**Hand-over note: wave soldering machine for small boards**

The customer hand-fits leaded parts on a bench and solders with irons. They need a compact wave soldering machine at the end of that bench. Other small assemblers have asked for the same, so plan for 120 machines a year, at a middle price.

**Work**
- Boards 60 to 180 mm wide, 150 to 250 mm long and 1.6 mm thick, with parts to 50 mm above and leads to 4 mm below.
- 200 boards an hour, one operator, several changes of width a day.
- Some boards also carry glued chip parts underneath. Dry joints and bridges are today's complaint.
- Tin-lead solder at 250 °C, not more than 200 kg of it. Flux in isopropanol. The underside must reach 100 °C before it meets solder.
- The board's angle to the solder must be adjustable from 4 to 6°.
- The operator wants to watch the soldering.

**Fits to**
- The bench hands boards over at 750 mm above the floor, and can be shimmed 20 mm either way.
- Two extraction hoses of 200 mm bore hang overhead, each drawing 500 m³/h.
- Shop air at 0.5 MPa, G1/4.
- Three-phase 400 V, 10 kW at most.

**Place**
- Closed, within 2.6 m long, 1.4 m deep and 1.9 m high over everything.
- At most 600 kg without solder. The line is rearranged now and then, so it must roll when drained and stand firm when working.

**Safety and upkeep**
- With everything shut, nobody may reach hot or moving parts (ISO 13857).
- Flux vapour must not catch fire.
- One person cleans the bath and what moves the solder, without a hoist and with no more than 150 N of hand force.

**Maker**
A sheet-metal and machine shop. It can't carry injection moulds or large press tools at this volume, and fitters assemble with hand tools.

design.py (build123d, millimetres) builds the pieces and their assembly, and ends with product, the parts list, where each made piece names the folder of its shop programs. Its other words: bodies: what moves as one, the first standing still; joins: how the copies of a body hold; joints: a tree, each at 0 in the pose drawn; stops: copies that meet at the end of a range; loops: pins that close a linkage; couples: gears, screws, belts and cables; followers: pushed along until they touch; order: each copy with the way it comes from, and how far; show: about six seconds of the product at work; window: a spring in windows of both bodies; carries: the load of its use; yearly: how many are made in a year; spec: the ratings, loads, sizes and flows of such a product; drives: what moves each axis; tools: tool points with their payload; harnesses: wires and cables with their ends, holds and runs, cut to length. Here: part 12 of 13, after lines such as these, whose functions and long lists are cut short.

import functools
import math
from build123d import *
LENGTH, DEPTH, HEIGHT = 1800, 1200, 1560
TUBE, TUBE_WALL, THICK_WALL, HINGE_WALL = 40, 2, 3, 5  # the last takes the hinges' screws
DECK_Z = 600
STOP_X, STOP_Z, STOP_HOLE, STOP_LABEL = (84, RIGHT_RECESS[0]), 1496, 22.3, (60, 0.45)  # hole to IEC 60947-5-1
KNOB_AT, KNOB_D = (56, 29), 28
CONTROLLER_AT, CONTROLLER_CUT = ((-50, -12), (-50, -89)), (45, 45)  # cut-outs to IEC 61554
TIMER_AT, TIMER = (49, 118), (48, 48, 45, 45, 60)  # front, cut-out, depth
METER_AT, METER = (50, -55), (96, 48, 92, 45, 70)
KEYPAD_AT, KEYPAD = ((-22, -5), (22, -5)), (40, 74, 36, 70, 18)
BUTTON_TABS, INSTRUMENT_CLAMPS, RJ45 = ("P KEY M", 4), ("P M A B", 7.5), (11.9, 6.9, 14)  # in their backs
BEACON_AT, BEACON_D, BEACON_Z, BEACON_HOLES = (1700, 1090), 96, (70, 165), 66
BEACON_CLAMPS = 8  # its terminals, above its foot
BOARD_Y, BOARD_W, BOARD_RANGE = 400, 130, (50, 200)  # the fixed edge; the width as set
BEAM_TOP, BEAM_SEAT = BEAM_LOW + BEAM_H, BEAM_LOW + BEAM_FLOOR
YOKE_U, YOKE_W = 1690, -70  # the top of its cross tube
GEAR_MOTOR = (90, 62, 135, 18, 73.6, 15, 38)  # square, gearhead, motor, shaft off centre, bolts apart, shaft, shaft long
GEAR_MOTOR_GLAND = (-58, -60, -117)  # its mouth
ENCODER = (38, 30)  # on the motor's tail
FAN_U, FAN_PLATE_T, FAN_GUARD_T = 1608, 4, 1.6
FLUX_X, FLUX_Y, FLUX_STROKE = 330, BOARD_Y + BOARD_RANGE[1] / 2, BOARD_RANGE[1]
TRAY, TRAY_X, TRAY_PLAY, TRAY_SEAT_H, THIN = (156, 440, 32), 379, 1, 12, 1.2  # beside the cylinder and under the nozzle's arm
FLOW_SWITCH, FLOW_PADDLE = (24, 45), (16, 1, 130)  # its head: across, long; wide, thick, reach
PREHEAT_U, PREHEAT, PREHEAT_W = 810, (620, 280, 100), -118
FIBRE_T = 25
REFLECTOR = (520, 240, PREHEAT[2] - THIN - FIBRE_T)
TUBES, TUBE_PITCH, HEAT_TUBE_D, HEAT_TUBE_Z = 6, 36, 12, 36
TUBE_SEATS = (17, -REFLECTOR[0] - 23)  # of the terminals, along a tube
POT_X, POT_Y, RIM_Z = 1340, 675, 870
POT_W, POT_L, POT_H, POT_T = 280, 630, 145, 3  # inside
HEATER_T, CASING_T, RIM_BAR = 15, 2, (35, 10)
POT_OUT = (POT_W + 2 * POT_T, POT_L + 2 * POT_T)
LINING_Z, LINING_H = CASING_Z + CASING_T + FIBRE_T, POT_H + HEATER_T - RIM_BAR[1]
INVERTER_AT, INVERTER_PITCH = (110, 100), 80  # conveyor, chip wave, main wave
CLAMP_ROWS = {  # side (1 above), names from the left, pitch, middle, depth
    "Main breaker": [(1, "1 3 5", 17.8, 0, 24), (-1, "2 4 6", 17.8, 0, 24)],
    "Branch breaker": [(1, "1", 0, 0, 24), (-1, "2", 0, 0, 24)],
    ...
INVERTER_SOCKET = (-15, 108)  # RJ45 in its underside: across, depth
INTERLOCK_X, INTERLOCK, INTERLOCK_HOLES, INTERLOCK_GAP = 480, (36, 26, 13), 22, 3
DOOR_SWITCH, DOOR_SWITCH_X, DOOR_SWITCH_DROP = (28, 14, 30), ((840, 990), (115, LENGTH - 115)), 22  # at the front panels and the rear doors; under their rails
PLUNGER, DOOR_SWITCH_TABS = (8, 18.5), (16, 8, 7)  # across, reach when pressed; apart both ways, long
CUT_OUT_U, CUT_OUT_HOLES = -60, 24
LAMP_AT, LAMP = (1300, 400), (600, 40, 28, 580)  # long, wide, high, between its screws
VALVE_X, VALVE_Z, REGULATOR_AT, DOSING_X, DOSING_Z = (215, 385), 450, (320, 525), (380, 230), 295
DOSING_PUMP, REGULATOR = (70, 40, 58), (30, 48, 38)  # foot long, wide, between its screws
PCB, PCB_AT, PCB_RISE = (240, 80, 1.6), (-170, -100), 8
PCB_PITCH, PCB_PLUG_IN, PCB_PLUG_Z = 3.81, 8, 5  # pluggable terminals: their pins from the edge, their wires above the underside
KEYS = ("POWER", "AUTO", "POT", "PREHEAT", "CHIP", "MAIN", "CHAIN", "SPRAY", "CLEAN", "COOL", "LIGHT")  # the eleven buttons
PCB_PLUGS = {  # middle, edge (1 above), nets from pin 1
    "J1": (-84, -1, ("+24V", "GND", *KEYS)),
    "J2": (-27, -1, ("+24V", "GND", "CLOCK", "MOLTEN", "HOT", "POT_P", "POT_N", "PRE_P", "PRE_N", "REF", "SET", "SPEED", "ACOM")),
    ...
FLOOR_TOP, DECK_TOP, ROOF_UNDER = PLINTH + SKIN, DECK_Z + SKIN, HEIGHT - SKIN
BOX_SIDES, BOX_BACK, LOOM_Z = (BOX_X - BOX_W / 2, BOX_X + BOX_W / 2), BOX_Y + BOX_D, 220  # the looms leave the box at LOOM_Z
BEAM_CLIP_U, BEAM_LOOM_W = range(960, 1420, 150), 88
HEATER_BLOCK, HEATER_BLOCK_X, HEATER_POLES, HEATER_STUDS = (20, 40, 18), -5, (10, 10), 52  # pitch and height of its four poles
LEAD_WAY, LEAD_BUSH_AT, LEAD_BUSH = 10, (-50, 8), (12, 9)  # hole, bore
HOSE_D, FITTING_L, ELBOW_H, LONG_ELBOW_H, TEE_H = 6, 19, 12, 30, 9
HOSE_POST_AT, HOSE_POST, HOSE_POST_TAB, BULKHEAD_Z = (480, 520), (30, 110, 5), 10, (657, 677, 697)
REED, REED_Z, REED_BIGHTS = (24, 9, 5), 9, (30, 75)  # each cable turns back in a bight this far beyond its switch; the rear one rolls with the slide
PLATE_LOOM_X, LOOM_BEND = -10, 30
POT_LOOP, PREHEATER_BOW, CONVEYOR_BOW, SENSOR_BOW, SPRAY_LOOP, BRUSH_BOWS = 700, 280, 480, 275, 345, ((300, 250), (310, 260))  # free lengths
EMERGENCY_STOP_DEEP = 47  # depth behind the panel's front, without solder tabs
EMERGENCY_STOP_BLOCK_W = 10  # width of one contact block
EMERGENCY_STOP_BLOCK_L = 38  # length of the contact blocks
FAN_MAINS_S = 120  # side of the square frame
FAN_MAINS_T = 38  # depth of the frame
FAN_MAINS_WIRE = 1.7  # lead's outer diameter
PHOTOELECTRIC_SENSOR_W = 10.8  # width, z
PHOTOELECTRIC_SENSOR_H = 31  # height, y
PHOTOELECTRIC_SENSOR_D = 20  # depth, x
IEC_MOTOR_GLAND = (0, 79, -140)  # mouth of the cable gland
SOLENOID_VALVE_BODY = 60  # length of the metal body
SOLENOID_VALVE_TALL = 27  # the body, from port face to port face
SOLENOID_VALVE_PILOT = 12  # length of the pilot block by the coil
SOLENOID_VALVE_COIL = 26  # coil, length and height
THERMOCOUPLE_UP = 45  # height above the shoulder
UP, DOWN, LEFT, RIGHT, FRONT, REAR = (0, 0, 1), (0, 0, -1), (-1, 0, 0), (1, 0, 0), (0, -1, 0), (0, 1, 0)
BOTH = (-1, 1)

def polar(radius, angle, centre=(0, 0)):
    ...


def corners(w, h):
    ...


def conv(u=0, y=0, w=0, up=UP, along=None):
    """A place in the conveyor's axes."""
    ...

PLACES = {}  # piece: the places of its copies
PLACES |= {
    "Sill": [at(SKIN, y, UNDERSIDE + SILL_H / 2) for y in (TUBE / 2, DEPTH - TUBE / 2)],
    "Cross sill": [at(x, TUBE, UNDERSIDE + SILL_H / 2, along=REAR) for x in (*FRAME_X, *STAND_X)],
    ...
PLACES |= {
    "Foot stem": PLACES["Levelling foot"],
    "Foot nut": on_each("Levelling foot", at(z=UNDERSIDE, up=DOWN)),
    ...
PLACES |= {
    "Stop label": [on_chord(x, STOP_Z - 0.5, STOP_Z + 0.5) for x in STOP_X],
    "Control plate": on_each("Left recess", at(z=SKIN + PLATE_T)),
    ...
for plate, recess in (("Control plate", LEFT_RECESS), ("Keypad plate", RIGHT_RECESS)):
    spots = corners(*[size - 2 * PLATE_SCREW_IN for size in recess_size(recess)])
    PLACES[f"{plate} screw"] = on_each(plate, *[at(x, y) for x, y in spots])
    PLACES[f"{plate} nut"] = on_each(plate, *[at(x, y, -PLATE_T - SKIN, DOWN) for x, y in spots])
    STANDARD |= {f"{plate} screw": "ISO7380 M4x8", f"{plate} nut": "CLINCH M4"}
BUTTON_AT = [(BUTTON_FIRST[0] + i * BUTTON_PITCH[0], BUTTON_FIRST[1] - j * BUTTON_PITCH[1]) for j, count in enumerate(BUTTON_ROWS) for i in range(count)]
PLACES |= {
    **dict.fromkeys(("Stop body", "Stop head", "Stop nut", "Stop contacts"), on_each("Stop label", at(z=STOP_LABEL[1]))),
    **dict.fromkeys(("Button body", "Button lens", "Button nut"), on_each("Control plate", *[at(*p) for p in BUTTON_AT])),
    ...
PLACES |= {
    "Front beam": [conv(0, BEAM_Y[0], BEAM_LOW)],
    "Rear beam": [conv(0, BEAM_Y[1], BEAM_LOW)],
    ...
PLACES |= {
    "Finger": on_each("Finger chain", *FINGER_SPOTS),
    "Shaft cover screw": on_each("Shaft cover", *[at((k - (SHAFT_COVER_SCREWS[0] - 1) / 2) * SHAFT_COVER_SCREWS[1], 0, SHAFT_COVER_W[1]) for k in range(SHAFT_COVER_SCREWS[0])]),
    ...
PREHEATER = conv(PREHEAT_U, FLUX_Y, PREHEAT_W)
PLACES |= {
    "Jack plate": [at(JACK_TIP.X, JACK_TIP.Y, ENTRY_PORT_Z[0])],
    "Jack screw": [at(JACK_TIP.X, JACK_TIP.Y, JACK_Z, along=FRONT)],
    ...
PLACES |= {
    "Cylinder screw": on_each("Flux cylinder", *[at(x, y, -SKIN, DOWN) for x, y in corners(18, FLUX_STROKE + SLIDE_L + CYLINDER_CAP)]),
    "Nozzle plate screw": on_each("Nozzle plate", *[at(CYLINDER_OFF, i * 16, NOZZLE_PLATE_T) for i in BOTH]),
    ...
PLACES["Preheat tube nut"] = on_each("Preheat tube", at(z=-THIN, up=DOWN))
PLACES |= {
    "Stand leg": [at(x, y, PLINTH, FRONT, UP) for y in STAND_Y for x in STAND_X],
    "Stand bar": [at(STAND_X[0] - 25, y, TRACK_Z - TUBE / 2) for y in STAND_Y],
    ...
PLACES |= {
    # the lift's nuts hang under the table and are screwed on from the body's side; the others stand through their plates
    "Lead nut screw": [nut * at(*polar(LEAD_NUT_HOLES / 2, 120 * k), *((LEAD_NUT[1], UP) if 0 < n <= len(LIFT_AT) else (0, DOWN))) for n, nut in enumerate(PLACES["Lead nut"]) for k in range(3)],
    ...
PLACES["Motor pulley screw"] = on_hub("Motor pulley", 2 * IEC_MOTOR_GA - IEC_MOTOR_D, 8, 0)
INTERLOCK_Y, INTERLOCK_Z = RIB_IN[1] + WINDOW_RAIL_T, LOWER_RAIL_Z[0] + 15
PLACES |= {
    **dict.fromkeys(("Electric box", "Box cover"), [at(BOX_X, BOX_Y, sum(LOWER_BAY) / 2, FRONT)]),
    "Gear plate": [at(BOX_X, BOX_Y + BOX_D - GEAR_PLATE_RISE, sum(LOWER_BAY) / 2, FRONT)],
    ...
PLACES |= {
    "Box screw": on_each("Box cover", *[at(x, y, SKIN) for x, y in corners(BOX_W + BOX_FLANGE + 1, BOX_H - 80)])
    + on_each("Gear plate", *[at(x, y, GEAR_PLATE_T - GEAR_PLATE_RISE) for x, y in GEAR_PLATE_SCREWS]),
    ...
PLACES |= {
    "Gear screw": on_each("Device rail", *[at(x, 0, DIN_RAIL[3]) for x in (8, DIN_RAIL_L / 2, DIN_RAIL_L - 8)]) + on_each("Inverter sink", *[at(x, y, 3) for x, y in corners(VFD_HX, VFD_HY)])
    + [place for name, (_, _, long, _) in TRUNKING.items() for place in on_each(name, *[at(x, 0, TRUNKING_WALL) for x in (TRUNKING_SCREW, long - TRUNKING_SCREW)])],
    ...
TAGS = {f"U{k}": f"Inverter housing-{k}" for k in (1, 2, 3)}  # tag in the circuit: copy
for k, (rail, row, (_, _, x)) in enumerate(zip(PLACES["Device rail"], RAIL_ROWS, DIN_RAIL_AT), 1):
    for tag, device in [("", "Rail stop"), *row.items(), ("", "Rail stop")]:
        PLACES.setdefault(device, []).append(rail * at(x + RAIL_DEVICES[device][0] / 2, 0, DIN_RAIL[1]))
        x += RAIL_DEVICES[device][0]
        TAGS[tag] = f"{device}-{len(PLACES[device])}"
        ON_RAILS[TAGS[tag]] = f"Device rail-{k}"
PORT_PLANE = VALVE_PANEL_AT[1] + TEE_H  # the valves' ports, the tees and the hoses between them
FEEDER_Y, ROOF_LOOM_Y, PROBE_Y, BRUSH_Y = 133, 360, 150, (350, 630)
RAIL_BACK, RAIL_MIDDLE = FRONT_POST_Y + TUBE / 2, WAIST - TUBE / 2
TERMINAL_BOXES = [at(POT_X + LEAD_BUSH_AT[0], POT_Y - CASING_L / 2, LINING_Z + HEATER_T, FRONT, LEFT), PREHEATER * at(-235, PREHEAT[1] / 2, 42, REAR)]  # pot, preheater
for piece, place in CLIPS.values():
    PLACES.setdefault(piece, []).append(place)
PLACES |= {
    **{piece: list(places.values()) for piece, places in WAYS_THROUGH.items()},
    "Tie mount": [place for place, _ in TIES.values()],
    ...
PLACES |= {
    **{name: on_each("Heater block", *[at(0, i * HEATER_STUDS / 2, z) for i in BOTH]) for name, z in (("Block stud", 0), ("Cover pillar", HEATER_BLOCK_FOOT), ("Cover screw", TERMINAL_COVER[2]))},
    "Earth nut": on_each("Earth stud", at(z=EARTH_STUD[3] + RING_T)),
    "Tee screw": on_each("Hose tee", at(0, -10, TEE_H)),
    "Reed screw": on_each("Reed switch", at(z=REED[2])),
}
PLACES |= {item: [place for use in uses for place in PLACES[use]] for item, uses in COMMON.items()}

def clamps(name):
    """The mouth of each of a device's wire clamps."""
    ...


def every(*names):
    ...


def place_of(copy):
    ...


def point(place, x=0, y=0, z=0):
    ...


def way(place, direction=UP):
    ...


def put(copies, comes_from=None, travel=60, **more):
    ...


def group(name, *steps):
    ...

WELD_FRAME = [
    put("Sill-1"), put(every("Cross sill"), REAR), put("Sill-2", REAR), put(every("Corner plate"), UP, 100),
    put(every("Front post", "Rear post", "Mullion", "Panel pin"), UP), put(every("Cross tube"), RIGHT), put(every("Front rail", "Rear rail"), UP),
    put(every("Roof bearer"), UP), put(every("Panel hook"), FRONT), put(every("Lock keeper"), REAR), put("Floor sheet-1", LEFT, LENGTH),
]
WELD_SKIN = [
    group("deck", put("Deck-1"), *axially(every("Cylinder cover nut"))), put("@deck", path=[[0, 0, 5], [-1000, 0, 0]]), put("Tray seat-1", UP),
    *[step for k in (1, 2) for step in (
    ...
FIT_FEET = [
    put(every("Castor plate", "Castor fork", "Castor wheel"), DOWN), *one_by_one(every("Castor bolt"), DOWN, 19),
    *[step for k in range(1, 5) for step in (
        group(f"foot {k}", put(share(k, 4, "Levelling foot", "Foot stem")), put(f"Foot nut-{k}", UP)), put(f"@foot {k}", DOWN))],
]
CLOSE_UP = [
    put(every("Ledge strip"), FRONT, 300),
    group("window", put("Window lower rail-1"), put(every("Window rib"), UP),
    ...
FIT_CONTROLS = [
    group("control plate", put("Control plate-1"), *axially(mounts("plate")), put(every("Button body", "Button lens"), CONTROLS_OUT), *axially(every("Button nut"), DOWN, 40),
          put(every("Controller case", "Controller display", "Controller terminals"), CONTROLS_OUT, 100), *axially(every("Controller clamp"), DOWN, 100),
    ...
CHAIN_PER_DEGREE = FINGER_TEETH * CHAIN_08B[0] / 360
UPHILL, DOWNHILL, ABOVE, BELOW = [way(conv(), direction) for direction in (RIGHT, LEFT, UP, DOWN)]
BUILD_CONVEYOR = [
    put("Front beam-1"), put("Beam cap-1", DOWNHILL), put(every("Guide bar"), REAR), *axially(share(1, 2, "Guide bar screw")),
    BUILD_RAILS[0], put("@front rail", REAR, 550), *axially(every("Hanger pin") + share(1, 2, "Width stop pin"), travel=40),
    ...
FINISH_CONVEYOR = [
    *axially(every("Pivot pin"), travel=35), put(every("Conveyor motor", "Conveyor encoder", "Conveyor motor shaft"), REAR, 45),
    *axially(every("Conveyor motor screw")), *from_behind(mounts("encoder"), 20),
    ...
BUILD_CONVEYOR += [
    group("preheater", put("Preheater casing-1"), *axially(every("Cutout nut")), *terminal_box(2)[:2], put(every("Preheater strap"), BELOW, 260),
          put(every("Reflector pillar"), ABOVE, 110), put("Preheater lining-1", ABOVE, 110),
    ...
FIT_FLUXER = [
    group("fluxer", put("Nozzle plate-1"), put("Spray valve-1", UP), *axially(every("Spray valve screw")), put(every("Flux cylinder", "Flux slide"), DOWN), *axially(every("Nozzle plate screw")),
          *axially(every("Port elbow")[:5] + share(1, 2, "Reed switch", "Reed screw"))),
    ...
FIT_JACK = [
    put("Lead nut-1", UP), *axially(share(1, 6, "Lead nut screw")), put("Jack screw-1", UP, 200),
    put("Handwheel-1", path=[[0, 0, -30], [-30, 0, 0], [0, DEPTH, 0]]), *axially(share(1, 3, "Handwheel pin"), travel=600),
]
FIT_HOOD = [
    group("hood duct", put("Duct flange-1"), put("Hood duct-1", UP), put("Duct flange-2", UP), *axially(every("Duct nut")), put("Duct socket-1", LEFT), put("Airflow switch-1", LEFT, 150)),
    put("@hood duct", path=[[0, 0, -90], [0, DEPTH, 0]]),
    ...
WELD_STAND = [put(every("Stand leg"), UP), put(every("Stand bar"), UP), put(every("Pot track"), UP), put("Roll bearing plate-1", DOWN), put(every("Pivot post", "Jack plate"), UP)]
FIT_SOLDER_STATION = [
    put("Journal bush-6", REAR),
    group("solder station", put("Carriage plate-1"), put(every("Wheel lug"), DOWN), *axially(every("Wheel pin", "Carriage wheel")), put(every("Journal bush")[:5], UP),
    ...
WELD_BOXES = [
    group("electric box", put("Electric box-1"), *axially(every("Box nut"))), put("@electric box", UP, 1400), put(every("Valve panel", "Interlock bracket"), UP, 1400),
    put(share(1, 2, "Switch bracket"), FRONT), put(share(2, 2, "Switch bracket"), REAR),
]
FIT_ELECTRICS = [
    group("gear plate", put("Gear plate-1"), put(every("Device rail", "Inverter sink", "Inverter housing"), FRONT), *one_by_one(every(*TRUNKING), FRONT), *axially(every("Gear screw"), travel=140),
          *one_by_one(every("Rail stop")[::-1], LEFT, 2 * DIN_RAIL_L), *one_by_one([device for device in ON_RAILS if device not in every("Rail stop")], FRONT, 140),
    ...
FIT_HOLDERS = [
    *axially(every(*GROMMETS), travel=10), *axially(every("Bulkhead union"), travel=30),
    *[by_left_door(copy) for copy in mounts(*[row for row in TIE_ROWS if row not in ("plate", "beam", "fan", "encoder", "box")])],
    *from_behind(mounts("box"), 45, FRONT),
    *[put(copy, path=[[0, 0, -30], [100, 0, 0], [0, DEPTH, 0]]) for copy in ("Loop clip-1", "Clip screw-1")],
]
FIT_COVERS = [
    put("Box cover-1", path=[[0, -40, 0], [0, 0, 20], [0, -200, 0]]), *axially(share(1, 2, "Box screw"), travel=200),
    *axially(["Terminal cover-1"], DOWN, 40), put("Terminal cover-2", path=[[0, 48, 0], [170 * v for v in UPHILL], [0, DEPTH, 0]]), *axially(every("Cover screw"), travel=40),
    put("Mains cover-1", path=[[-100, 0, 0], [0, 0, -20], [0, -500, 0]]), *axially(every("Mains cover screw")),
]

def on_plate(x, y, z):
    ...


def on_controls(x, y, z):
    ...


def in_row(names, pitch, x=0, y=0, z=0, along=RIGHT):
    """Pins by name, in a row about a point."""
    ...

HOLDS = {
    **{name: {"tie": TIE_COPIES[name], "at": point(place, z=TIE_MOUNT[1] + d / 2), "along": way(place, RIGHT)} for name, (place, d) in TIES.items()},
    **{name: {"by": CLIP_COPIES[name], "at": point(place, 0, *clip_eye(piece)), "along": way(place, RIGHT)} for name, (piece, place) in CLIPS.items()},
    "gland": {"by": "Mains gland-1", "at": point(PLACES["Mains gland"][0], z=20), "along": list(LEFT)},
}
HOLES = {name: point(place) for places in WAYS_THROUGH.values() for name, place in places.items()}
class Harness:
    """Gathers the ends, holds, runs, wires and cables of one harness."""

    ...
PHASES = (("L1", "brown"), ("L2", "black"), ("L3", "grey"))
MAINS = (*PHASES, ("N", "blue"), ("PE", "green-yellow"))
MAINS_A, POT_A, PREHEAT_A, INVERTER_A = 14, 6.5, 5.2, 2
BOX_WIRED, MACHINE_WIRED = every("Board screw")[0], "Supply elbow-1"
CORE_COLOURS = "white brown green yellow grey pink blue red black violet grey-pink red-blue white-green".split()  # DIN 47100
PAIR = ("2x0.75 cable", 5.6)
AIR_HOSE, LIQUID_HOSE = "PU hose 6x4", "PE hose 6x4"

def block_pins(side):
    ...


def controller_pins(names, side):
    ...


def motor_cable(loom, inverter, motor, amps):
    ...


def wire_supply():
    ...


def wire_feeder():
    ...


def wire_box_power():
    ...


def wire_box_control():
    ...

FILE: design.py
def wire_inverters():
    """Their signals go in cables of their own, before the trunking and apart from the power wires in it."""
    loom, (x, y, z) = Harness("Inverter signals", "Middle trunking lid-1"), (PCB_AT[0] + PCB_PLUGS["J8"][0], -41, CLAMP_ROWS["Inverter housing"][2][4])
    analogue = [(net, f"J8.{net}", f"U1.{pin}") for net, pin in (("REF", "REF"), ("SET", "SET"), ("SPEED", "OUT"), ("ACOM", "ACOM"))]
    loom.loose_end("jackets", "strip", on_plate(x, y, 48), FRONT)
    taps = []
    for k in (1, 2, 3):
        cores = [(f"RUN{k}", f"J8.RUN{k}", f"U{k}.RUN"), ("GND", f"J8.{4 + 2 * k}", f"U{k}.COM"), *analogue * (k == 1)]
        loom.jacket(f"{len(cores)}x0.25 cable", 5.2 if k == 1 else 4, "jackets", f"U{k}c",
                    *[(net, colour, "0.25 mm2 {}", 0.02, *pins) for (net, *pins), colour in zip(cores, CORE_COLOURS)])
        clamp_x = INVERTER_AT[0] + (k - 1) * INVERTER_PITCH + CLAMP_ROWS["Inverter housing"][2][3]
        taps.append((on_plate(clamp_x - 45, y + 15, z), [on_plate(clamp_x, y + 15, z), f"U{k}c"]))
    loom.dress("J8", on_plate(x, y, PCB_RISE + PCB_PLUG_Z), "jackets")
    loom.comb(["jackets", on_plate(x, y, z), on_plate(x + 80, y + 15, z)], RIGHT, taps)


def wire_heating():
    """Pot, pumps, preheater and both thermocouples. The pot's leads hang in a loop, the preheater's lie in a bow."""
    loom = Harness("Heating and pumps", MACHINE_WIRED)
    for k, (name, relay, amps) in enumerate((("pot", "V1", POT_A), ("preheater", "V2", PREHEAT_A)), 1):
        box = TERMINAL_BOXES[k - 1]
        loom.end(name, f"Heater block-{k}", "ferrule", RIGHT, block_pins(1))
        loom.stud(f"{name} earth", k)
        x = HOLES[f"{name} exit"][0]
        loom.loose_end(f"{name} start", "strip", (x, 245, LOOM_Z), REAR)
        loom.loose_end(f"{name} box", "strip", point(box, 62, 0, HEATER_POLES[1]), way(box, LEFT), body=("pot lift", "slope")[k - 1])
        loom.jacket("5x1.5 silicone cable", 8.8, f"{name} start", f"{name} box", *[
            (relay + net if net[0] == "L" else net, colour, "1.5 mm2 {} silicone", amps, start, f"{name} earth.1" if net == "PE" else f"{name}.{net}")
            for (net, colour), start in zip(MAINS, (f"{relay}.2", f"{relay}.4", f"{relay}.6", f"N{k}.2", f"E{k}.2"))])
        loom.dress(f"{name} box", name)
        loom.dress(f"{name} box", point(box, 54, -24, 6), f"{name} earth")
        loom.end(f"{name} probe", f"Thermocouple-{k}", "lead", UP, (0, 0, THERMOCOUPLE_UP))
        loom.end(f"{name} input", f"Controller terminals-{k}", "fork M3", LEFT, controller_pins("1 2", -1), row=way(PLACES["Control plate"][0], DOWN))
        loom.cable("2x0.22 thermocouple cable, PTFE", 3.5, 0, *[(f"K{k}{pole}", f"{name} probe.{n}", f"{name} input.{n}", colour) for n, pole, colour in ((1, "+", "green"), (2, "-", "white"))])
        for end in (f"{relay}c", f"N{k}c", f"E{k}b"):
            loom.dress(end, "z", (x, 222, LOOM_Z), f"{name} start")
    for k, name in enumerate(("chip", "main"), 1):
        loom.end(name, f"Pump motor-{k}", "lead", DOWN, IEC_MOTOR_GLAND)
        motor_cable(loom, f"U{k + 1}", name, 1)
    loom.end("cut-out", "Thermal cutout-1", "spade 6.3", UP, in_row("1 2", 8, z=18))
    x = HOLES["preheater exit"][0]
    loom.loose_end("cut-out start", "strip", (x - 12, 228, LOOM_Z), REAR)
    loom.jacket("2x0.75 silicone cable", 5.6, "cut-out start", "cut-out", *[(net, colour, "0.75 mm2 {} silicone", 0.2, f"X{4 + k}.2", f"cut-out.{k}")
                                                                          for k, (net, colour) in enumerate(zip(("+24V", "CUT_OUT"), CORE_COLOURS), 1)])
    for end in ("X5b", "X6b"):
        loom.dress(end, (x - 20, 205, LOOM_Z + 25), (x - 12, 205, LOOM_Z), "cut-out start")
    loom.fork("wall", (x, 275, LOOM_Z), REAR)
    loom.run("cut-out start", "wall")
    loom.run("preheater start", "wall")
    x, _, z = loom.spots["pot 1"]
    loom.fork("gather", (x, 420, z), REAR)
    loom.run("pot start", "pot exit", (HOLES["pot exit"][0] + 10, 315, LOOM_Z), (x - 10, 375, z), "gather")
    loom.run("U2b", on_plate(209, -10, 75), on_plate(255, -80, 75), "z", "chip exit", (x, 310, LOOM_Z), "gather")
    loom.run("U3b", "z", "main exit", (HOLES["main exit"][0], 310, LOOM_Z), "gather")
    loom.fork("rise", (x, HOLDS["loop start"]["at"][1], 430), UP)
    loom.run("gather", "pot 1", "pot 2", (x, loom.spots["rise"][1] - 15, z + 25), "rise", cover="braid")
    x, y, _ = loom.spots["loop end"]
    loom.fork("table", (x, y, 725), UP)
    loom.run("rise", "z", "loop start", cover="braid")
    loom.run("loop start", POT_LOOP, (1000, y, 400), (x, y, 450), "loop end", cover="braid")
    loom.run("loop end", "table", cover="sleeve")
    edge, _, low = loom.spots["heater clip 1"]
    loom.run("table", (x + 4, y - 18, 765), (x + 20, y - 65, 765), (edge - 5, y - 140, low + 14), "heater clip 1", "heater clip 2", (edge + 12, 328, low + 4), (1165, 318, LINING_Z + 10), "pot box")
    loom.run("table", (x, y, 800), (1120, 872, 885), "probe clip", (1240, 874, 898), (POT_X - 36, 878, 900), (POT_X - 32, 886, 945), "xy", "pot probe")
    edge, _, low = loom.spots["motors clip"]
    loom.fork("motors", (edge, 1030, low), REAR)
    loom.run("table", (x, y, 790), (x, y + 80, 790), (edge, y + 95, low), "table clip", "motors clip", "motors")
    loom.run("motors", "y", "x", "chip")
    loom.run("motors", "y", "main motor clip", "xy", "main")
    x, y, _ = loom.spots["preheater 1"]
    loom.fork("deck", (700, 370, loom.spots["preheater 2"][2] + 25), REAR)
    loom.run("wall", (HOLES["preheater exit"][0] + 8, 322, LOOM_Z + 18), (x - 25, 318, 295), (x - 3, y + 6, 355), "preheater 1", (x + 8, y + 2, 455), (695, 297, 545), (700, 300, 605), (700, 318, 636), "deck",
             cover="sleeve")
    loom.run("deck", "preheater 2", "preheater 3", cover="sleeve")
    loom.run("preheater 3", PREHEATER_BOW, (680, 830, 670), "strap clip", cover="sleeve")
    loom.fork("casing", point(PREHEATER, -153, 202, 11), way(PREHEATER, (*polar(1, -45), 0)))
    loom.run("strap clip", "casing", cover="sleeve")
    loom.run("casing", point(PREHEATER, -134, 178, 20), point(PREHEATER, -142, 154, 35), "preheater box")
    loom.run("casing", point(PREHEATER, -122, 190, 16), point(PREHEATER, -92, 212, 45), point(PREHEATER, CUT_OUT_U - 8, 208, 66), "cut-out")
    loom.run("casing", point(PREHEATER, -120, 190, 10), point(PREHEATER, -40, 225, 30), point(PREHEATER, 0, 225, 76), "preheater probe")
    z = loom.spots["probe 1"][2]
    loom.fork("probes", (660, PROBE_Y, z), LEFT)
    loom.run("rise", (820, 760, 520), "probe riser", (820, 760, 635), (820, 690, z), "probe 1", "probe 2", "y", "probes")
    loom.run("deck", (740, 330, z), (740, 200, z), "probes")
    loom.fork("inputs", on_controls(-105, -135, -80), way(PLACES["Control plate"][0], REAR))
    loom.run("probes", "probe 3", (295, PROBE_Y, z + 20), "probe 4", (265, PROBE_Y, 1010), "inputs")
    for name, (_, y) in zip(("pot", "preheater"), CONTROLLER_AT):
        loom.run("inputs", on_controls(-105, y, -80), f"{name} input")


def wire_pot_plates():
    box, y, z = TERMINAL_BOXES[0], POT_Y - POT_L / 2, LINING_Z + LEAD_WAY / 2
    for (net, _), copy, i in zip(PHASES, ("Side heater-1", "Floor heater-1", "Side heater-2"), (-1, 0, 1)):
        loom, back, bore = Harness(f"Pot plate {net}", "Earth nut-1"), place_of(copy).inverse(), polar(2.4, 90 + 120 * i, LEAD_BUSH_AT)
        loom.end("block", "Heater block-1", "ferrule", LEFT, {pole: block_pins(-1)[pole] for pole in (net, "N")})
        loom.end("plate", copy, "lead", way(back, FRONT), tuple(point(back, POT_X + i * (POT_OUT[0] + HEATER_T) / 2, y, z)))
        loom.wire(f"V1{net}", "1.5 mm2 white PTFE", POT_A, f"block.{net}", "plate.1")
        loom.wire("N", "1.5 mm2 blue PTFE", POT_A, "block.N", "plate.2")
        loom.dress("block", point(box, -32, 0, 14), point(box, *bore, 22), point(box, *bore, -13), *["x"] * abs(i), "plate")


def wire_preheat_tubes():
    loom, box, low = Harness("Preheat tubes", "Earth nut-2"), TERMINAL_BOXES[1], THIN + FIBRE_T + 8
    loom.end("block", "Heater block-2", "ferrule", LEFT, block_pins(-1))
    taps = ([], [])
    for k in range(TUBES, 0, -1):
        tube = PLACES["Preheat tube"][k - 1]
        for row, name, seat, out in zip(taps, ("live", "star"), TUBE_SEATS, (UP, DOWN)):
            loom.end(f"{name} {k}", f"Preheat tube-{k}", "ring M4", REAR, (0, 0, seat), row=way(tube, out))
            row.append((point(tube, 0, HEAT_TUBE_Z - 8, seat), [f"{name} {k}"]))
    for k, (net, _) in zip(range(TUBES, 0, -2), PHASES):
        loom.wire(f"V2{net}", "1.5 mm2 white PTFE", PREHEAT_A, f"block.{net}", f"live {k}.1", f"live {k - 1}.1")
    loom.wire("N", "1.5 mm2 blue PTFE", PREHEAT_A, "block.N", *[f"star {k}.1" for k in range(TUBES, 0, -1)])
    loom.fork("bush", point(box, *LEAD_BUSH_AT, -10), FRONT)
    loom.dress("block", point(box, -32, 0, 14), point(box, *LEAD_BUSH_AT, 22), "bush")
    loom.comb(["bush"], FRONT, taps[0])
    loom.comb(["bush", point(PREHEATER, -TUBE_SEATS[1] - REFLECTOR[0] / 2, PREHEAT[1] / 2 - 10, low)], FRONT, taps[1])


def wire_conveyor():
    loom = Harness("Conveyor", MACHINE_WIRED)
    loom.end("motor", "Conveyor motor-1", "lead", LEFT, GEAR_MOTOR_GLAND)
    loom.end("fan", "Fan leads-1", "lead", FRONT, (0, -FAN_MAINS_S / 2 - 12, FAN_MAINS_WIRE / 2))
    loom.stud("earth", 3)
    motor_cable(loom, "U1", "motor", 0.5)
    tail = -GEAR_MOTOR[1] - GEAR_MOTOR[2] - ENCODER[1] / 2
    loom.end("encoder", "Conveyor encoder-1", "lead", LEFT, (-GEAR_MOTOR[3] - ENCODER[0] / 2, 0, tail))
    loom.cable("3x0.25 screened cable", 4.5, 0.03, *[(pin, f"U1.{pin}", f"encoder.{k}", colour) for k, (pin, colour) in enumerate((("P24", "brown"), ("PULSE", "black"), ("PCOM", "blue")), 1)])
    x, y, _ = HOLES["conveyor riser"]
    u, w = YOKE_U - TUBE / 2 - 9, YOKE_W - TUBE / 2
    jacket_x, turn_y = x + 6, 185  # the fan cable's cores leave its jacket forward and turn up to their terminals in a U
    loom.loose_end("box", "strip", (jacket_x, 212, LOOM_Z), REAR)
    loom.loose_end("yoke", "strip", point(conv(u, 690, w)), FRONT, body="slope")
    fan = (("COOLING", "brown", "K4.14", "fan.1"), ("N", "blue", "N3.2", "fan.2"), ("PE", "green-yellow", "E3.2", "earth.1"))
    loom.cable("3x0.75 cable", 6, 0.1, *[(net, f"box.{k}", f"yoke.{k}", colour) for k, (net, colour, _, _) in enumerate(fan, 1)])
    for k, (net, colour, start, end) in enumerate(fan, 1):
        for pins in ((start, f"box.{k}"), (f"yoke.{k}", end)):
            loom.wire(net, f"0.75 mm2 {colour}", 0.1 * (net != "PE"), *pins)
        loom.dress(loom.pin(start)[0], (jacket_x, turn_y, LOOM_Z + 20), (jacket_x, turn_y, LOOM_Z), "box")
    loom.fork("start", (x, 255, LOOM_Z), REAR)
    loom.run("U1b", "z", "start")
    loom.run("U1d", "z", "start")
    loom.run("box", "start")
    loom.run("start", "y", "conveyor riser", (x, y, 670), (x, y + 110, 670), (x, y + 180, loom.spots["conveyor 1"][2]), "conveyor 1", "conveyor 2", cover="ties")
    y = loom.spots["beam 1"][1]
    loom.run("conveyor 2", CONVEYOR_BOW, (x, y + 40, 760), "beam 1", cover="spiral")
    loom.fork("exit", point(conv(1520, y, BEAM_LOOM_W)), UPHILL)
    loom.run("beam 1", point(conv(880, y, BEAM_TOP + 6)), "beam clip 1", "beam clip 2", "beam clip 3", "beam clip 4", point(conv(1475, y - 2, BEAM_TOP + 2)), "exit")
    loom.run("exit", point(place_of("Conveyor motor-1"), GEAR_MOTOR_GLAND[0] - 70, *GEAR_MOTOR_GLAND[1:]), "motor")
    loom.run("exit", point(place_of("Conveyor motor-1"), -75, 0, -8), "encoder 1", point(place_of("Conveyor motor-1"), -85, 0, tail), "encoder")
    loom.run("exit", point(conv(1560, y, BEAM_LOOM_W)), point(conv(1600, y, 20)), point(conv(u, 830, w)), "fan 1", "yoke")
    loom.dress("yoke", point(conv(u - 25, 670, w - 45)), point(conv(u - 25, 720, w - 45)), point(conv(u + 4, 690, w - 8)), "earth")
    loom.dress("yoke", point(conv(FAN_U, 610, YOKE_W + FAN_PLATE_T + FAN_MAINS_T - 1)), "fan", cover="sleeve")

def wire_controls():
    """Two cables come up from the board; behind the plate their cores go to the buttons and the instruments, whose supplies are looped from one to the next."""
    loom, kind, up = Harness("Controls", MACHINE_WIRED), "0.25 mm2", way(PLACES["Control plate"][0], REAR)
    for key, button in zip(KEYS, every("Button body")):
        loom.end(key, button, "solder", DOWN, in_row(*BUTTON_TABS, z=-34, along=REAR))
    for k, name in enumerate(("pot", "preheater"), 1):
        loom.end(name, f"Controller terminals-{k}", "fork M3", RIGHT, controller_pins("P M OUT RET A B", 1), row=way(PLACES["Control plate"][0], DOWN))
    for name, sizes in (("Timer", TIMER), ("Meter", METER)):
        loom.end(name, f"{name} case-1", "ferrule", DOWN, in_row(*INSTRUMENT_CLAMPS, z=-sizes[4]))
    loom.end("knob", "Speed potentiometer-1", "solder", DOWN, in_row("REF SET ACOM", 7, 0, -19, -10.25))
    x, low = PLATE_LOOM_X, point(PLACES["Control plate"][0].inverse(), *HOLDS["plate 2"]["at"])[2]
    loom.loose_end("buttons", "strip", on_controls(x, -2, low), up)
    loom.loose_end("instruments", "strip", on_controls(x, -68, -66), way(PLACES["Control plate"][0], DOWN))
    for plug, strip, amps, first, signals in (
        ("J1", "buttons", 0.2, KEYS[-1], [(key, f"{key}.KEY") for key in KEYS]),
        ("J2", "instruments", 0.4, "preheater", [("CLOCK", "Timer.B"), ("MOLTEN", "pot.B"), ("HOT", "preheater.B"), ("POT_P", "pot.OUT"), ("POT_N", "pot.RET"), ("PRE_P", "preheater.OUT"),
                                                 ("PRE_N", "preheater.RET"), ("REF", "knob.REF"), ("SET", "knob.SET"), ("SPEED", "Meter.A"), ("ACOM", "Meter.B")]),
    ):
        cores = [("GND", amps, f"{first}.M"), ("+24V", amps, f"{first}.P"), *[(net, 0.02, pin) for net, pin in signals]]
        loom.jacket("14x0.25 cable", 7.9, plug, strip, *[(net, colour, kind + " {}", load, f"{plug}.{net}", pin) for (net, load, pin), colour in zip(cores, CORE_COLOURS)])
    loom.wire("+24V", f"{kind} red", 0.2, *[f"{key}.P" for key in KEYS[::-1]])
    loom.wire("GND", f"{kind} white", 0.2, *[f"{key}.M" for key in KEYS[::-1]])
    loom.wire("+24V", "0.75 mm2 red", 0.4, "preheater.P", "pot.P", "preheater.A", "pot.A", "Meter.P", "Timer.P")
    loom.wire("+24V", "0.75 mm2 red", 0.02, "preheater.A", "Timer.A")
    loom.wire("GND", "0.75 mm2 white", 0.4, "preheater.M", "pot.M", "Meter.M", "Timer.M")
    loom.wire("ACOM", f"{kind} blue", 0.02, "Meter.B", "knob.ACOM")
    _, y, _ = HOLES["panel exit"]
    loom.fork("start", (170, y, LOOM_Z), LEFT)
    for plug in ("J1", "J2"):
        loom.run(plug, "z", "start")
    riser_x, riser_y, _ = HOLES["panel riser"]
    loom.run("start", "panel exit", (riser_x - 5, y, LOOM_Z + 25), (riser_x - 5, y, 300), "panel 1", (riser_x, riser_y, 540), (riser_x, riser_y, 660), "panel 2", "panel 3", (25, 155, 975),
             on_controls(x - 8, -200, low - 18), "plate 1", cover="ties")
    loom.fork("middle", on_controls(x, -114, low), up)
    loom.run("plate 1", "middle")
    loom.run("middle", "plate 2", "buttons")
    loom.run("middle", on_controls(x, -92, low - 4), on_controls(x, -73, low - 24), "instruments")
    loom.comb(["instruments"], way(PLACES["Control plate"][0], DOWN), [(
        on_controls(x, -68, -80), [on_controls(x + 4, -66, -98), on_controls(0, CONTROLLER_AT[0][1], -84), "pot"], [on_controls(x + 6, -70, -98), on_controls(4, CONTROLLER_AT[1][1], -80), "preheater"],
        [on_controls(x, -70, -96), on_controls(*METER_AT, -96), "Meter"], [on_controls(x, -66, -96), on_controls(*TIMER_AT, -88), "Timer"],
        [on_controls(x, -66, -94), on_controls(20, -20, -82), on_controls(KNOB_AT[0], 10, -35), "knob"])])
    trunk, rows = ["buttons"], sorted({y for _, y in BUTTON_AT})
    for y in rows:
        trunk.append(on_controls(PLATE_LOOM_X, y, -50))
        if y != rows[-1]:
            loom.fork(f"row {y}", trunk.pop(), up)
            loom.dress(*trunk, f"row {y}")
            trunk = [f"row {y}"]
        for side in BOTH:
            keys = sorted((abs(x - PLATE_LOOM_X), x, key) for key, (x, row) in zip(KEYS, BUTTON_AT) if row == y and side * (x - PLATE_LOOM_X) > 0)
            loom.comb(trunk, (side, 0, 0), [(on_controls(x, y, -50), [key]) for _, x, key in keys])


def stop_pin(end, channel, arrives):
    """Where a channel of the stop loops leaves an end, or arrives at it."""
    if end in ("out", "back"):
        return f"X{2 * channel - 1 + arrives}.2"
    return f"{end}.{channel if end.startswith('stop') else 2 * channel - arrives}"


def wire_roof():
    """The two stop loops, which go as a pair from contact to contact; the lamp, the beacon and the airflow switch."""
    loom = Harness("Stops and lamps", MACHINE_WIRED)
    loom.end("interlock", "Interlock switch-1", "lead", LEFT, (-INTERLOCK[0] / 2, 0, INTERLOCK[2] / 2))
    loom.end("lamp", "Lamp base-1", "lead", LEFT, (12 - LAMP[3] / 2, 12, 6))
    loom.end("beacon", "Beacon base-1", "ferrule", DOWN, in_row("1 2", 4, z=BEACON_CLAMPS))
    loom.end("airflow", "Airflow switch-1", "lead", UP, (0, 0, FLOW_SWITCH[1]))
    loom.cable(*PAIR, 0.3, ("+24V_SAFE", "J5.+24V_SAFE", "airflow.1", "brown"), ("+24V_SPRAY", "J5.+24V_SPRAY", "airflow.2", "white"))
    for k in (1, 2):
        for name, side in zip(("in", "out"), BOTH):
            loom.end(f"stop {k} {name}", f"Stop contacts-{k}", "ferrule", (0, side, 0), in_row("1 2", EMERGENCY_STOP_BLOCK_W, 0, side * EMERGENCY_STOP_BLOCK_L / 2, 8 - EMERGENCY_STOP_DEEP))
    for name, switch in zip(("left panel", "right panel", "left door", "right door"), every("Door switch")):
        loom.end(name, switch, "spade 4.8", DOWN, {str(k): (*tab, -DOOR_SWITCH[2]) for k, tab in enumerate(corners(*DOOR_SWITCH_TABS[:2]), 1)})
    (_, y, _), (x, riser_y, _), z = HOLES["roof exit"], HOLES["roof riser"], loom.spots["roof 1"][2]
    loom.fork("start", (320, y, LOOM_Z), LEFT)
    for k in range(1, 5):
        loom.pin(f"X{k}.2")
    for name, off, terminals in (("out", -6, ("X1b", "X3b")), ("back", 6, ("X2b", "X4b"))):
        loom.loose_end(name, "strip", (465, y + off, LOOM_Z), LEFT)
        loom.dress(name, "start")
        for end in terminals:
            loom.dress(end, (loom.spots[end][0], y + off + 20, LOOM_Z + 12), (485, y + off, LOOM_Z), name)
    stations = [(f"{name} in", f"{name} out") if name.startswith("stop") else (name, name) for name in ("interlock", "left panel", "right panel", "stop 1", "left door", "stop 2", "right door")]
    ends = ("out", *sum(stations, ()), "back")
    for net, *pair in zip("1ABCDEF2", ends[::2], ends[1::2]):
        loom.jacket(*PAIR, *pair, *[(f"S{k}{net}", colour, "0.75 mm2 {}", 0.05, *[stop_pin(end, k, arrives) for arrives, end in enumerate(pair)]) for k, colour in zip((1, 2), CORE_COLOURS)])
    for name, amps in (("lamp", 0.5), ("beacon", 0.13)):
        loom.cable(*PAIR, amps, ("+24V", f"J5.{name.upper()}+", f"{name}.1", "brown"), (name.upper(), f"J5.{name.upper()}", f"{name}.2", "white"))
    loom.run("J5", "z", (360, y + 10, LOOM_Z), "start")
    wall_x, wall_y, _ = loom.spots["riser 2"]
    loom.fork("window", (wall_x, wall_y, 790), UP)
    loom.dress("start", "box 1", (165, y, LOOM_Z), (x - 10, y, LOOM_Z), (x - 10, y, 290), "riser 1", (x, riser_y, 540), (x, riser_y, 640), (wall_x, wall_y, 715), "riser 2", "window", cover="ties")
    rail_y, low = loom.spots["interlock 1"][1], loom.spots["left panel"][2]
    loom.fork("rail", (360, rail_y, RAIL_MIDDLE), RIGHT)
    loom.dress("window", (wall_x, wall_y, RAIL_MIDDLE), (80, rail_y, RAIL_MIDDLE), "interlock 1", "interlock 2", "rail")
    loom.dress("rail", (374, rail_y, RAIL_MIDDLE), (402, rail_y, INTERLOCK_Z), (440, 52, INTERLOCK_Z), "interlock")
    loom.comb(["rail", "interlock 3"], RIGHT, [((x - 50, 115, low), [(x, 115, low), f"{side} panel"]) for side, x in zip(("left", "right"), DOOR_SWITCH_X[0])])
    for k, place in enumerate(PLACES["Stop contacts"], 1):
        loom.fork(f"stop {k}", point(place, 0, 0, -120), way(place))
        for name, side in zip(("in", "out"), BOTH):
            loom.dress(f"stop {k}", point(place, 0, 0, -105), point(place, 0, side * 52, -75), point(place, 0, side * 52, 8 - EMERGENCY_STOP_DEEP), f"stop {k} {name}")
    door_x = DOOR_SWITCH_X[1][0]
    loom.fork("left stop", (wall_x, 220, 1350), UP)
    loom.fork("left corner", (door_x, 325, z), REAR)
    loom.fork("duct", (door_x, DEPTH / 2 - 45, z), REAR)
    loom.fork("lamp fork", (925, ROOF_LOOM_Y, z - TUBE), RIGHT)
    loom.fork("corner", (1640, ROOF_LOOM_Y, z), RIGHT)
    loom.fork("rear", (BEACON_AT[0], 985, z), REAR)
    loom.dress("window", "riser 3", (wall_x, wall_y, 1150), (wall_x, 220, 1275), "riser 4", "left stop", cover="ties")
    loom.dress("left stop", (wall_x + 10, 225, 1380), (STOP_X[0], 295, 1415), "stop 1")
    loom.dress("left stop", (wall_x, 220, 1390), (door_x - 60, 285, 1470), (door_x, 285, z), "left corner", cover="ties")
    loom.dress("left corner", "duct")
    loom.dress("duct", "y", "z", "airflow")
    loom.dress("duct", "door 1", "door 2", (door_x, 1040, z), "z", "left door")
    loom.dress("left corner", "y", "roof 1", "roof 2", "roof 3", (770, ROOF_LOOM_Y, z), (850, ROOF_LOOM_Y, z - TUBE), "roof 4", "lamp fork", cover="ties")
    loom.dress("lamp fork", (945, ROOF_LOOM_Y, z - TUBE), (985, LAMP_AT[1] - 12, ROOF_UNDER - 6), "lamp")
    loom.dress("lamp fork", (960, ROOF_LOOM_Y, z - TUBE), (1030, ROOF_LOOM_Y, z), "roof 5", "roof 6", "roof 7", "corner", cover="ties")
    loom.dress("corner", (STOP_X[1], ROOF_LOOM_Y, z), (STOP_X[1], 320, 1405), "stop 2")
    loom.dress("corner", "x", "beacon 1", "beacon 2", "rear")
    loom.dress("rear", (BEACON_AT[0], 1010, z), (BEACON_AT[0], 1045, z - 40), (*BEACON_AT, z - 40), "beacon")
    loom.dress("rear", (BEACON_AT[0], 1015, z), "xz", "right door")


def wire_keypads():
    loom, (_, y, z) = Harness("Keypads", MACHINE_WIRED), HOLES["keypad exit"]
    loom.fork("start", (800, y, z), RIGHT)
    loom.fork("top", (1660, 190, 1200), UP)
    for k, name in enumerate(("chip", "main"), 1):
        loom.end(f"{name} inverter", TAGS[f"U{k + 1}"], "RJ45", FRONT, (INVERTER_SOCKET[0], clamps("Inverter housing")["L"][1], INVERTER_SOCKET[1]), row=list(RIGHT), keyed="labels")
        loom.end(f"{name} keypad", f"Keypad case-{k}", "RJ45", DOWN, (0, 0, -KEYPAD[4]), row=list(RIGHT), keyed="labels")
        loom.cables.append({"kind": "Cat6 patch cable", "d": 4.5, "from": f"{name} inverter", "to": f"{name} keypad", "amps": 0.1})
        loom.run(f"{name} inverter", "z", "start")
        loom.run("top", point(PLACES["Keypad case"][k - 1], z=-100), f"{name} keypad")
    x, post_y, _ = loom.spots["keypad 1"]
    _, rail_y, _ = loom.spots["keypad 2"]
    loom.run("start", (x + 10, y, z), (x, post_y, 500), "keypad 1", (x, post_y, 700), (x + 20, rail_y + 10, RAIL_MIDDLE), "keypad 2", "keypad 3", "keypad 4", (1650, rail_y + 5, RAIL_MIDDLE),
             (1615, 150, 980), "keypad 5", 143, "top")


def wire_fluxer():
    loom = Harness("Fluxer", MACHINE_WIRED)
    gland = (SOLENOID_VALVE_BODY / 2 + SOLENOID_VALVE_PILOT + SOLENOID_VALVE_COIL + 8, SOLENOID_VALVE_TALL / 2 + 14, TEE_H)
    for nets, piece, out, where, plug, kind, d, amps in (
        (("SWEEP", "NEEDLE"), "Air valve coil", RIGHT, gland, "J3", "2x0.5 cable", 5, 0.13),
        (("FLUX", "WASH"), "Dosing pump", REAR, (0, DOSING_PUMP[1] / 2 + 42, 24), "J3", "2x0.5 cable", 5, 0.17),
        (("FRONT", "REAR"), "Reed switch", RIGHT, (REED[0] / 2, 0, REED[2] / 2), "J4", "2x0.25 cable", 3.5, 0.01),
    ):
        for net, copy in zip(nets, every(piece)):
            loom.end(net, copy, "lead", out, where)
            supply = PCB_PLUGS[plug][2][PCB_PLUGS[plug][2].index(net) - 1]
            loom.cable(kind, d, amps, (supply, f"{plug}.{net}+", f"{net}.1", "brown"), (net, f"{plug}.{net}", f"{net}.2", "blue"))
    sensor = (-0.3 * PHOTOELECTRIC_SENSOR_D, -PHOTOELECTRIC_SENSOR_H / 2 - 11, PHOTOELECTRIC_SENSOR_W / 2)
    loom.end("sensor", "Board sensor-1", "M8 4", FRONT, sensor, row=UPHILL)
    loom.cable("3x0.25 cable", 4.3, 0.03, ("+24V", "J4.+24V", "sensor.1", "brown"), ("GND", "J4.GND", "sensor.3", "blue"), ("ENTRY", "J4.ENTRY", "sensor.4", "black"))
    x, z = HOLES["fluxer exit"][0], loom.spots["fluxer 2"][2]
    loom.fork("start", (x, 255, LOOM_Z), REAR)
    for plug in ("J3", "J4"):
        loom.run(plug, "z", "start")
    loom.fork("deck", (275, 360, z - 12), REAR)
    loom.fork("panel", (275, 1040, HOLES["panel wires"][2]), REAR)
    loom.run("start", (x, 310, LOOM_Z), (x, 290, 340), "fluxer 1", (x, 280, 480), (275, 300, z - 20), "deck", cover="ties")
    loom.run("deck", "fluxer 2", "fluxer 3", "fluxer 4", (275, 940, z), "z", "panel wires", "panel", cover="ties")
    for net, x in (("SWEEP", 115), ("NEEDLE", 280)):
        loom.run("panel", (x, 1040, loom.spots[net][2]), "y", net)
    for net in ("FLUX", "WASH"):
        loom.run("panel", (*loom.spots[net][:2], 395), net)
    x, y, _ = HOLES["reed riser"]
    loom.run("deck", "reed 1")
    for net, side, bight in zip(("FRONT", "REAR"), BOTH, REED_BIGHTS):
        end_x, end_y, low = loom.spots[net]
        turn = [(a, end_y + side * (bight - b), low + 2) for a, b in ((x - 16, 20), (x + 6, 0), (end_x, 20))]
        riser = [(x + side * 2, b, c) for b, c in ((y - 25, DECK_Z - 28), (y, DECK_Z - 22), (y, DECK_TOP + 14))]
        loom.run("reed 1", *riser, (x - 4, y + side * 18, DECK_TOP + 36), (x - 14, y + side * 60, low + 6), *turn, net)
    x, y, _ = HOLES["sensor riser"]
    loom.run("deck", (240, 390, z - 12), (200, y, z), "sensor 2", (100, y, 565), "x", "sensor riser", "sensor 1")
    loom.run("sensor 1", SENSOR_BOW, (x, y + 5, 800), "sensor")


def lay_hoses():
    def hose(name, kind, start, end, *steps):
        loom = Harness(name, MACHINE_WIRED)
        loom.hose(kind, "hose", start, end)
        loom.run("hose in", *steps, "hose out")

    x, _, z = HOLES["panel air"]
    hose("Air supply", AIR_HOSE, ("Supply elbow-1",), ("Hose tee-1", 2), (50, *HOLES["air inlet"][1:]), (50, 340, 211), "air 1", "air 2", (50, 900, 211), (x, 900, z), "panel air", (x, 1035, z), (x, PORT_PLANE, 330))
    for k, name in enumerate(("Sweep", "Spray"), 1):
        hose(f"{name} valve supply", AIR_HOSE, ("Hose tee-1", k - 1), (f"Port fitting-{k}",), "x")
    x = HOLES["front air riser"][0]
    hose("Sweep back", AIR_HOSE, ("Port fitting-4",), ("Port elbow-1",), "front air riser", (x, PORT_PLANE, 645), (150, 880, 611), "sweep 1", (150, 331, 611), (150, 331, 685), "xy")
    x = HOLES["rear air riser"][0]
    hose("Sweep forward", AIR_HOSE, ("Port fitting-3",), ("Port elbow-2",), "rear air riser", (x, PORT_PLANE, 645), (VALVE_X[0], 930, 611), "sweep 2", (VALVE_X[0], 820, 611), (260, 740, 685), "xy")
    hose("Spray air", AIR_HOSE, ("Port fitting-5",), ("Hose tee-2", 1))
    hose("Regulator supply", AIR_HOSE, ("Hose tee-2", 2), ("Port fitting-6",))
    hose("Flux suction", LIQUID_HOSE, ("Tank cap-1",), ("Dosing pump-1",), (548, 1050, 490), (460, 1050, 490), (460, 1030, 230), "x")
    hose("Cleaner suction", LIQUID_HOSE, ("Tank cap-2",), ("Dosing pump-2",), (708, 1050, 485), (708, 1122, 485), "z", "suction 1", "suction 2", (239, 1122, 211), "y")
    hose("Cleaner supply", LIQUID_HOSE, ("Dosing pump-2", 1), ("Hose tee-3", 1), (221, 1030, 230), "xy")

    loom, (x, y) = Harness("Spray lines", MACHINE_WIRED), HOSE_POST_AT
    z = loom.spots["spray 1"][2]
    loom.fork("rear", (x, 850, z), FRONT)
    loom.fork("front", (x, 750, z), FRONT)
    loom.run("rear", "spray 1", "front")
    for k, (name, kind, start, steps) in enumerate((
        ("needle", AIR_HOSE, ("Hose tee-2",), ()), ("flux", LIQUID_HOSE, ("Dosing pump-1", 1), ((371, 1030, 220), "xy")), ("atomiser", AIR_HOSE, ("Port fitting-7",), ("x",)),
    ), 1):
        loom.hose(kind, name, start, (f"Bulkhead union-{k}", 1))
        loom.run(f"{name} in", *steps, f"{name} riser", (*HOLES[f"{name} riser"][:2], 640), "rear")
        loom.run("front", (x, y + 80, BULKHEAD_Z[k - 1]), f"{name} out")
        hose(f"{name.title()} loop", kind, (f"Bulkhead union-{k}",), (f"Port elbow-{k + 2}",), SPRAY_LOOP, (x - 60, y - 150, BULKHEAD_Z[k - 1]))

    loom = Harness("Brush lines", MACHINE_WIRED)
    x, y, z = loom.spots["cleaner 1"]
    loom.fork("rear", (x, y + 50, z), FRONT)
    loom.fork("front", (x, y - 50, z), FRONT)
    loom.fork("tank", (660, 1000, 520), RIGHT)
    loom.run("rear", "cleaner 1", "front")
    loom.run("rear", (60, 955, 505), (160, 965, 505), (220, 987, 505), "drain 1", (390, 987, 505), (420, 960, 505), (480, 960, 505), "tank")
    for k, (name, tee_port, steps) in enumerate((("front", 0, ((150, PORT_PLANE, 400), (70, PORT_PLANE, 400))), ("rear", 2, ((60, PORT_PLANE, 330),))), 1):
        loom.hose(LIQUID_HOSE, f"{name} feed", ("Hose tee-3", tee_port), (f"Port elbow-{2 * k + 4}",))
        loom.hose(LIQUID_HOSE, f"{name} drain", (f"Port elbow-{2 * k + 5}",), ("Tank cap-2", k))
        loom.run(f"{name} feed in", *steps, "rear")
        loom.run("tank", "xy", f"{name} drain out")
        loom.run("front", (*HOLES[f"{name} brush riser"][:2], z + 15 * (k - 2)), f"{name} brush riser", f"brush {k}")
        for end, length in zip(("feed out", "drain in"), BRUSH_BOWS[k - 1]):
            loom.run(f"brush {k}", length, f"{name} {end}")


for lay in (wire_supply, wire_feeder, wire_box_power, wire_box_control, wire_inverters, wire_heating, wire_pot_plates, wire_preheat_tubes, wire_conveyor, wire_controls, wire_roof, wire_keypads, wire_fluxer, lay_hoses):
    lay()

ORDER = [
    *WELD_FRAME, *WELD_STAND, *WELD_BOXES, *WELD_SKIN, *FIT_FEET, *FIT_HOLDERS, *FIT_FLUXER, *FIT_JACK,
    group("conveyor", *BUILD_CONVEYOR),  # it passes in by the exit opening, a little above and behind its place
    put("@conveyor", path=[[0, 0, 26], [48 * v for v in UPHILL], [0, 22, 0], [2400 * v for v in UPHILL]]),
    *FINISH_CONVEYOR, *FIT_SOLDER_STATION, *FIT_HOOD, *FIT_ELECTRICS, *FIT_CONTROLS, *FIT_COVERS, *CLOSE_UP, put("Board-1", DOWNHILL, 950),
]


def soldering(travel, nozzle, seconds):
    moves = {"board": travel, "conveyor": travel / CHAIN_PER_DEGREE, "fluxer": nozzle * BOARD_W - FLUX_STROKE / 2, **dict.fromkeys(("chip pump", "main pump", "cooling fan"), 2 * travel)}
    return {"move": moves, "seconds": seconds, "steady": True}
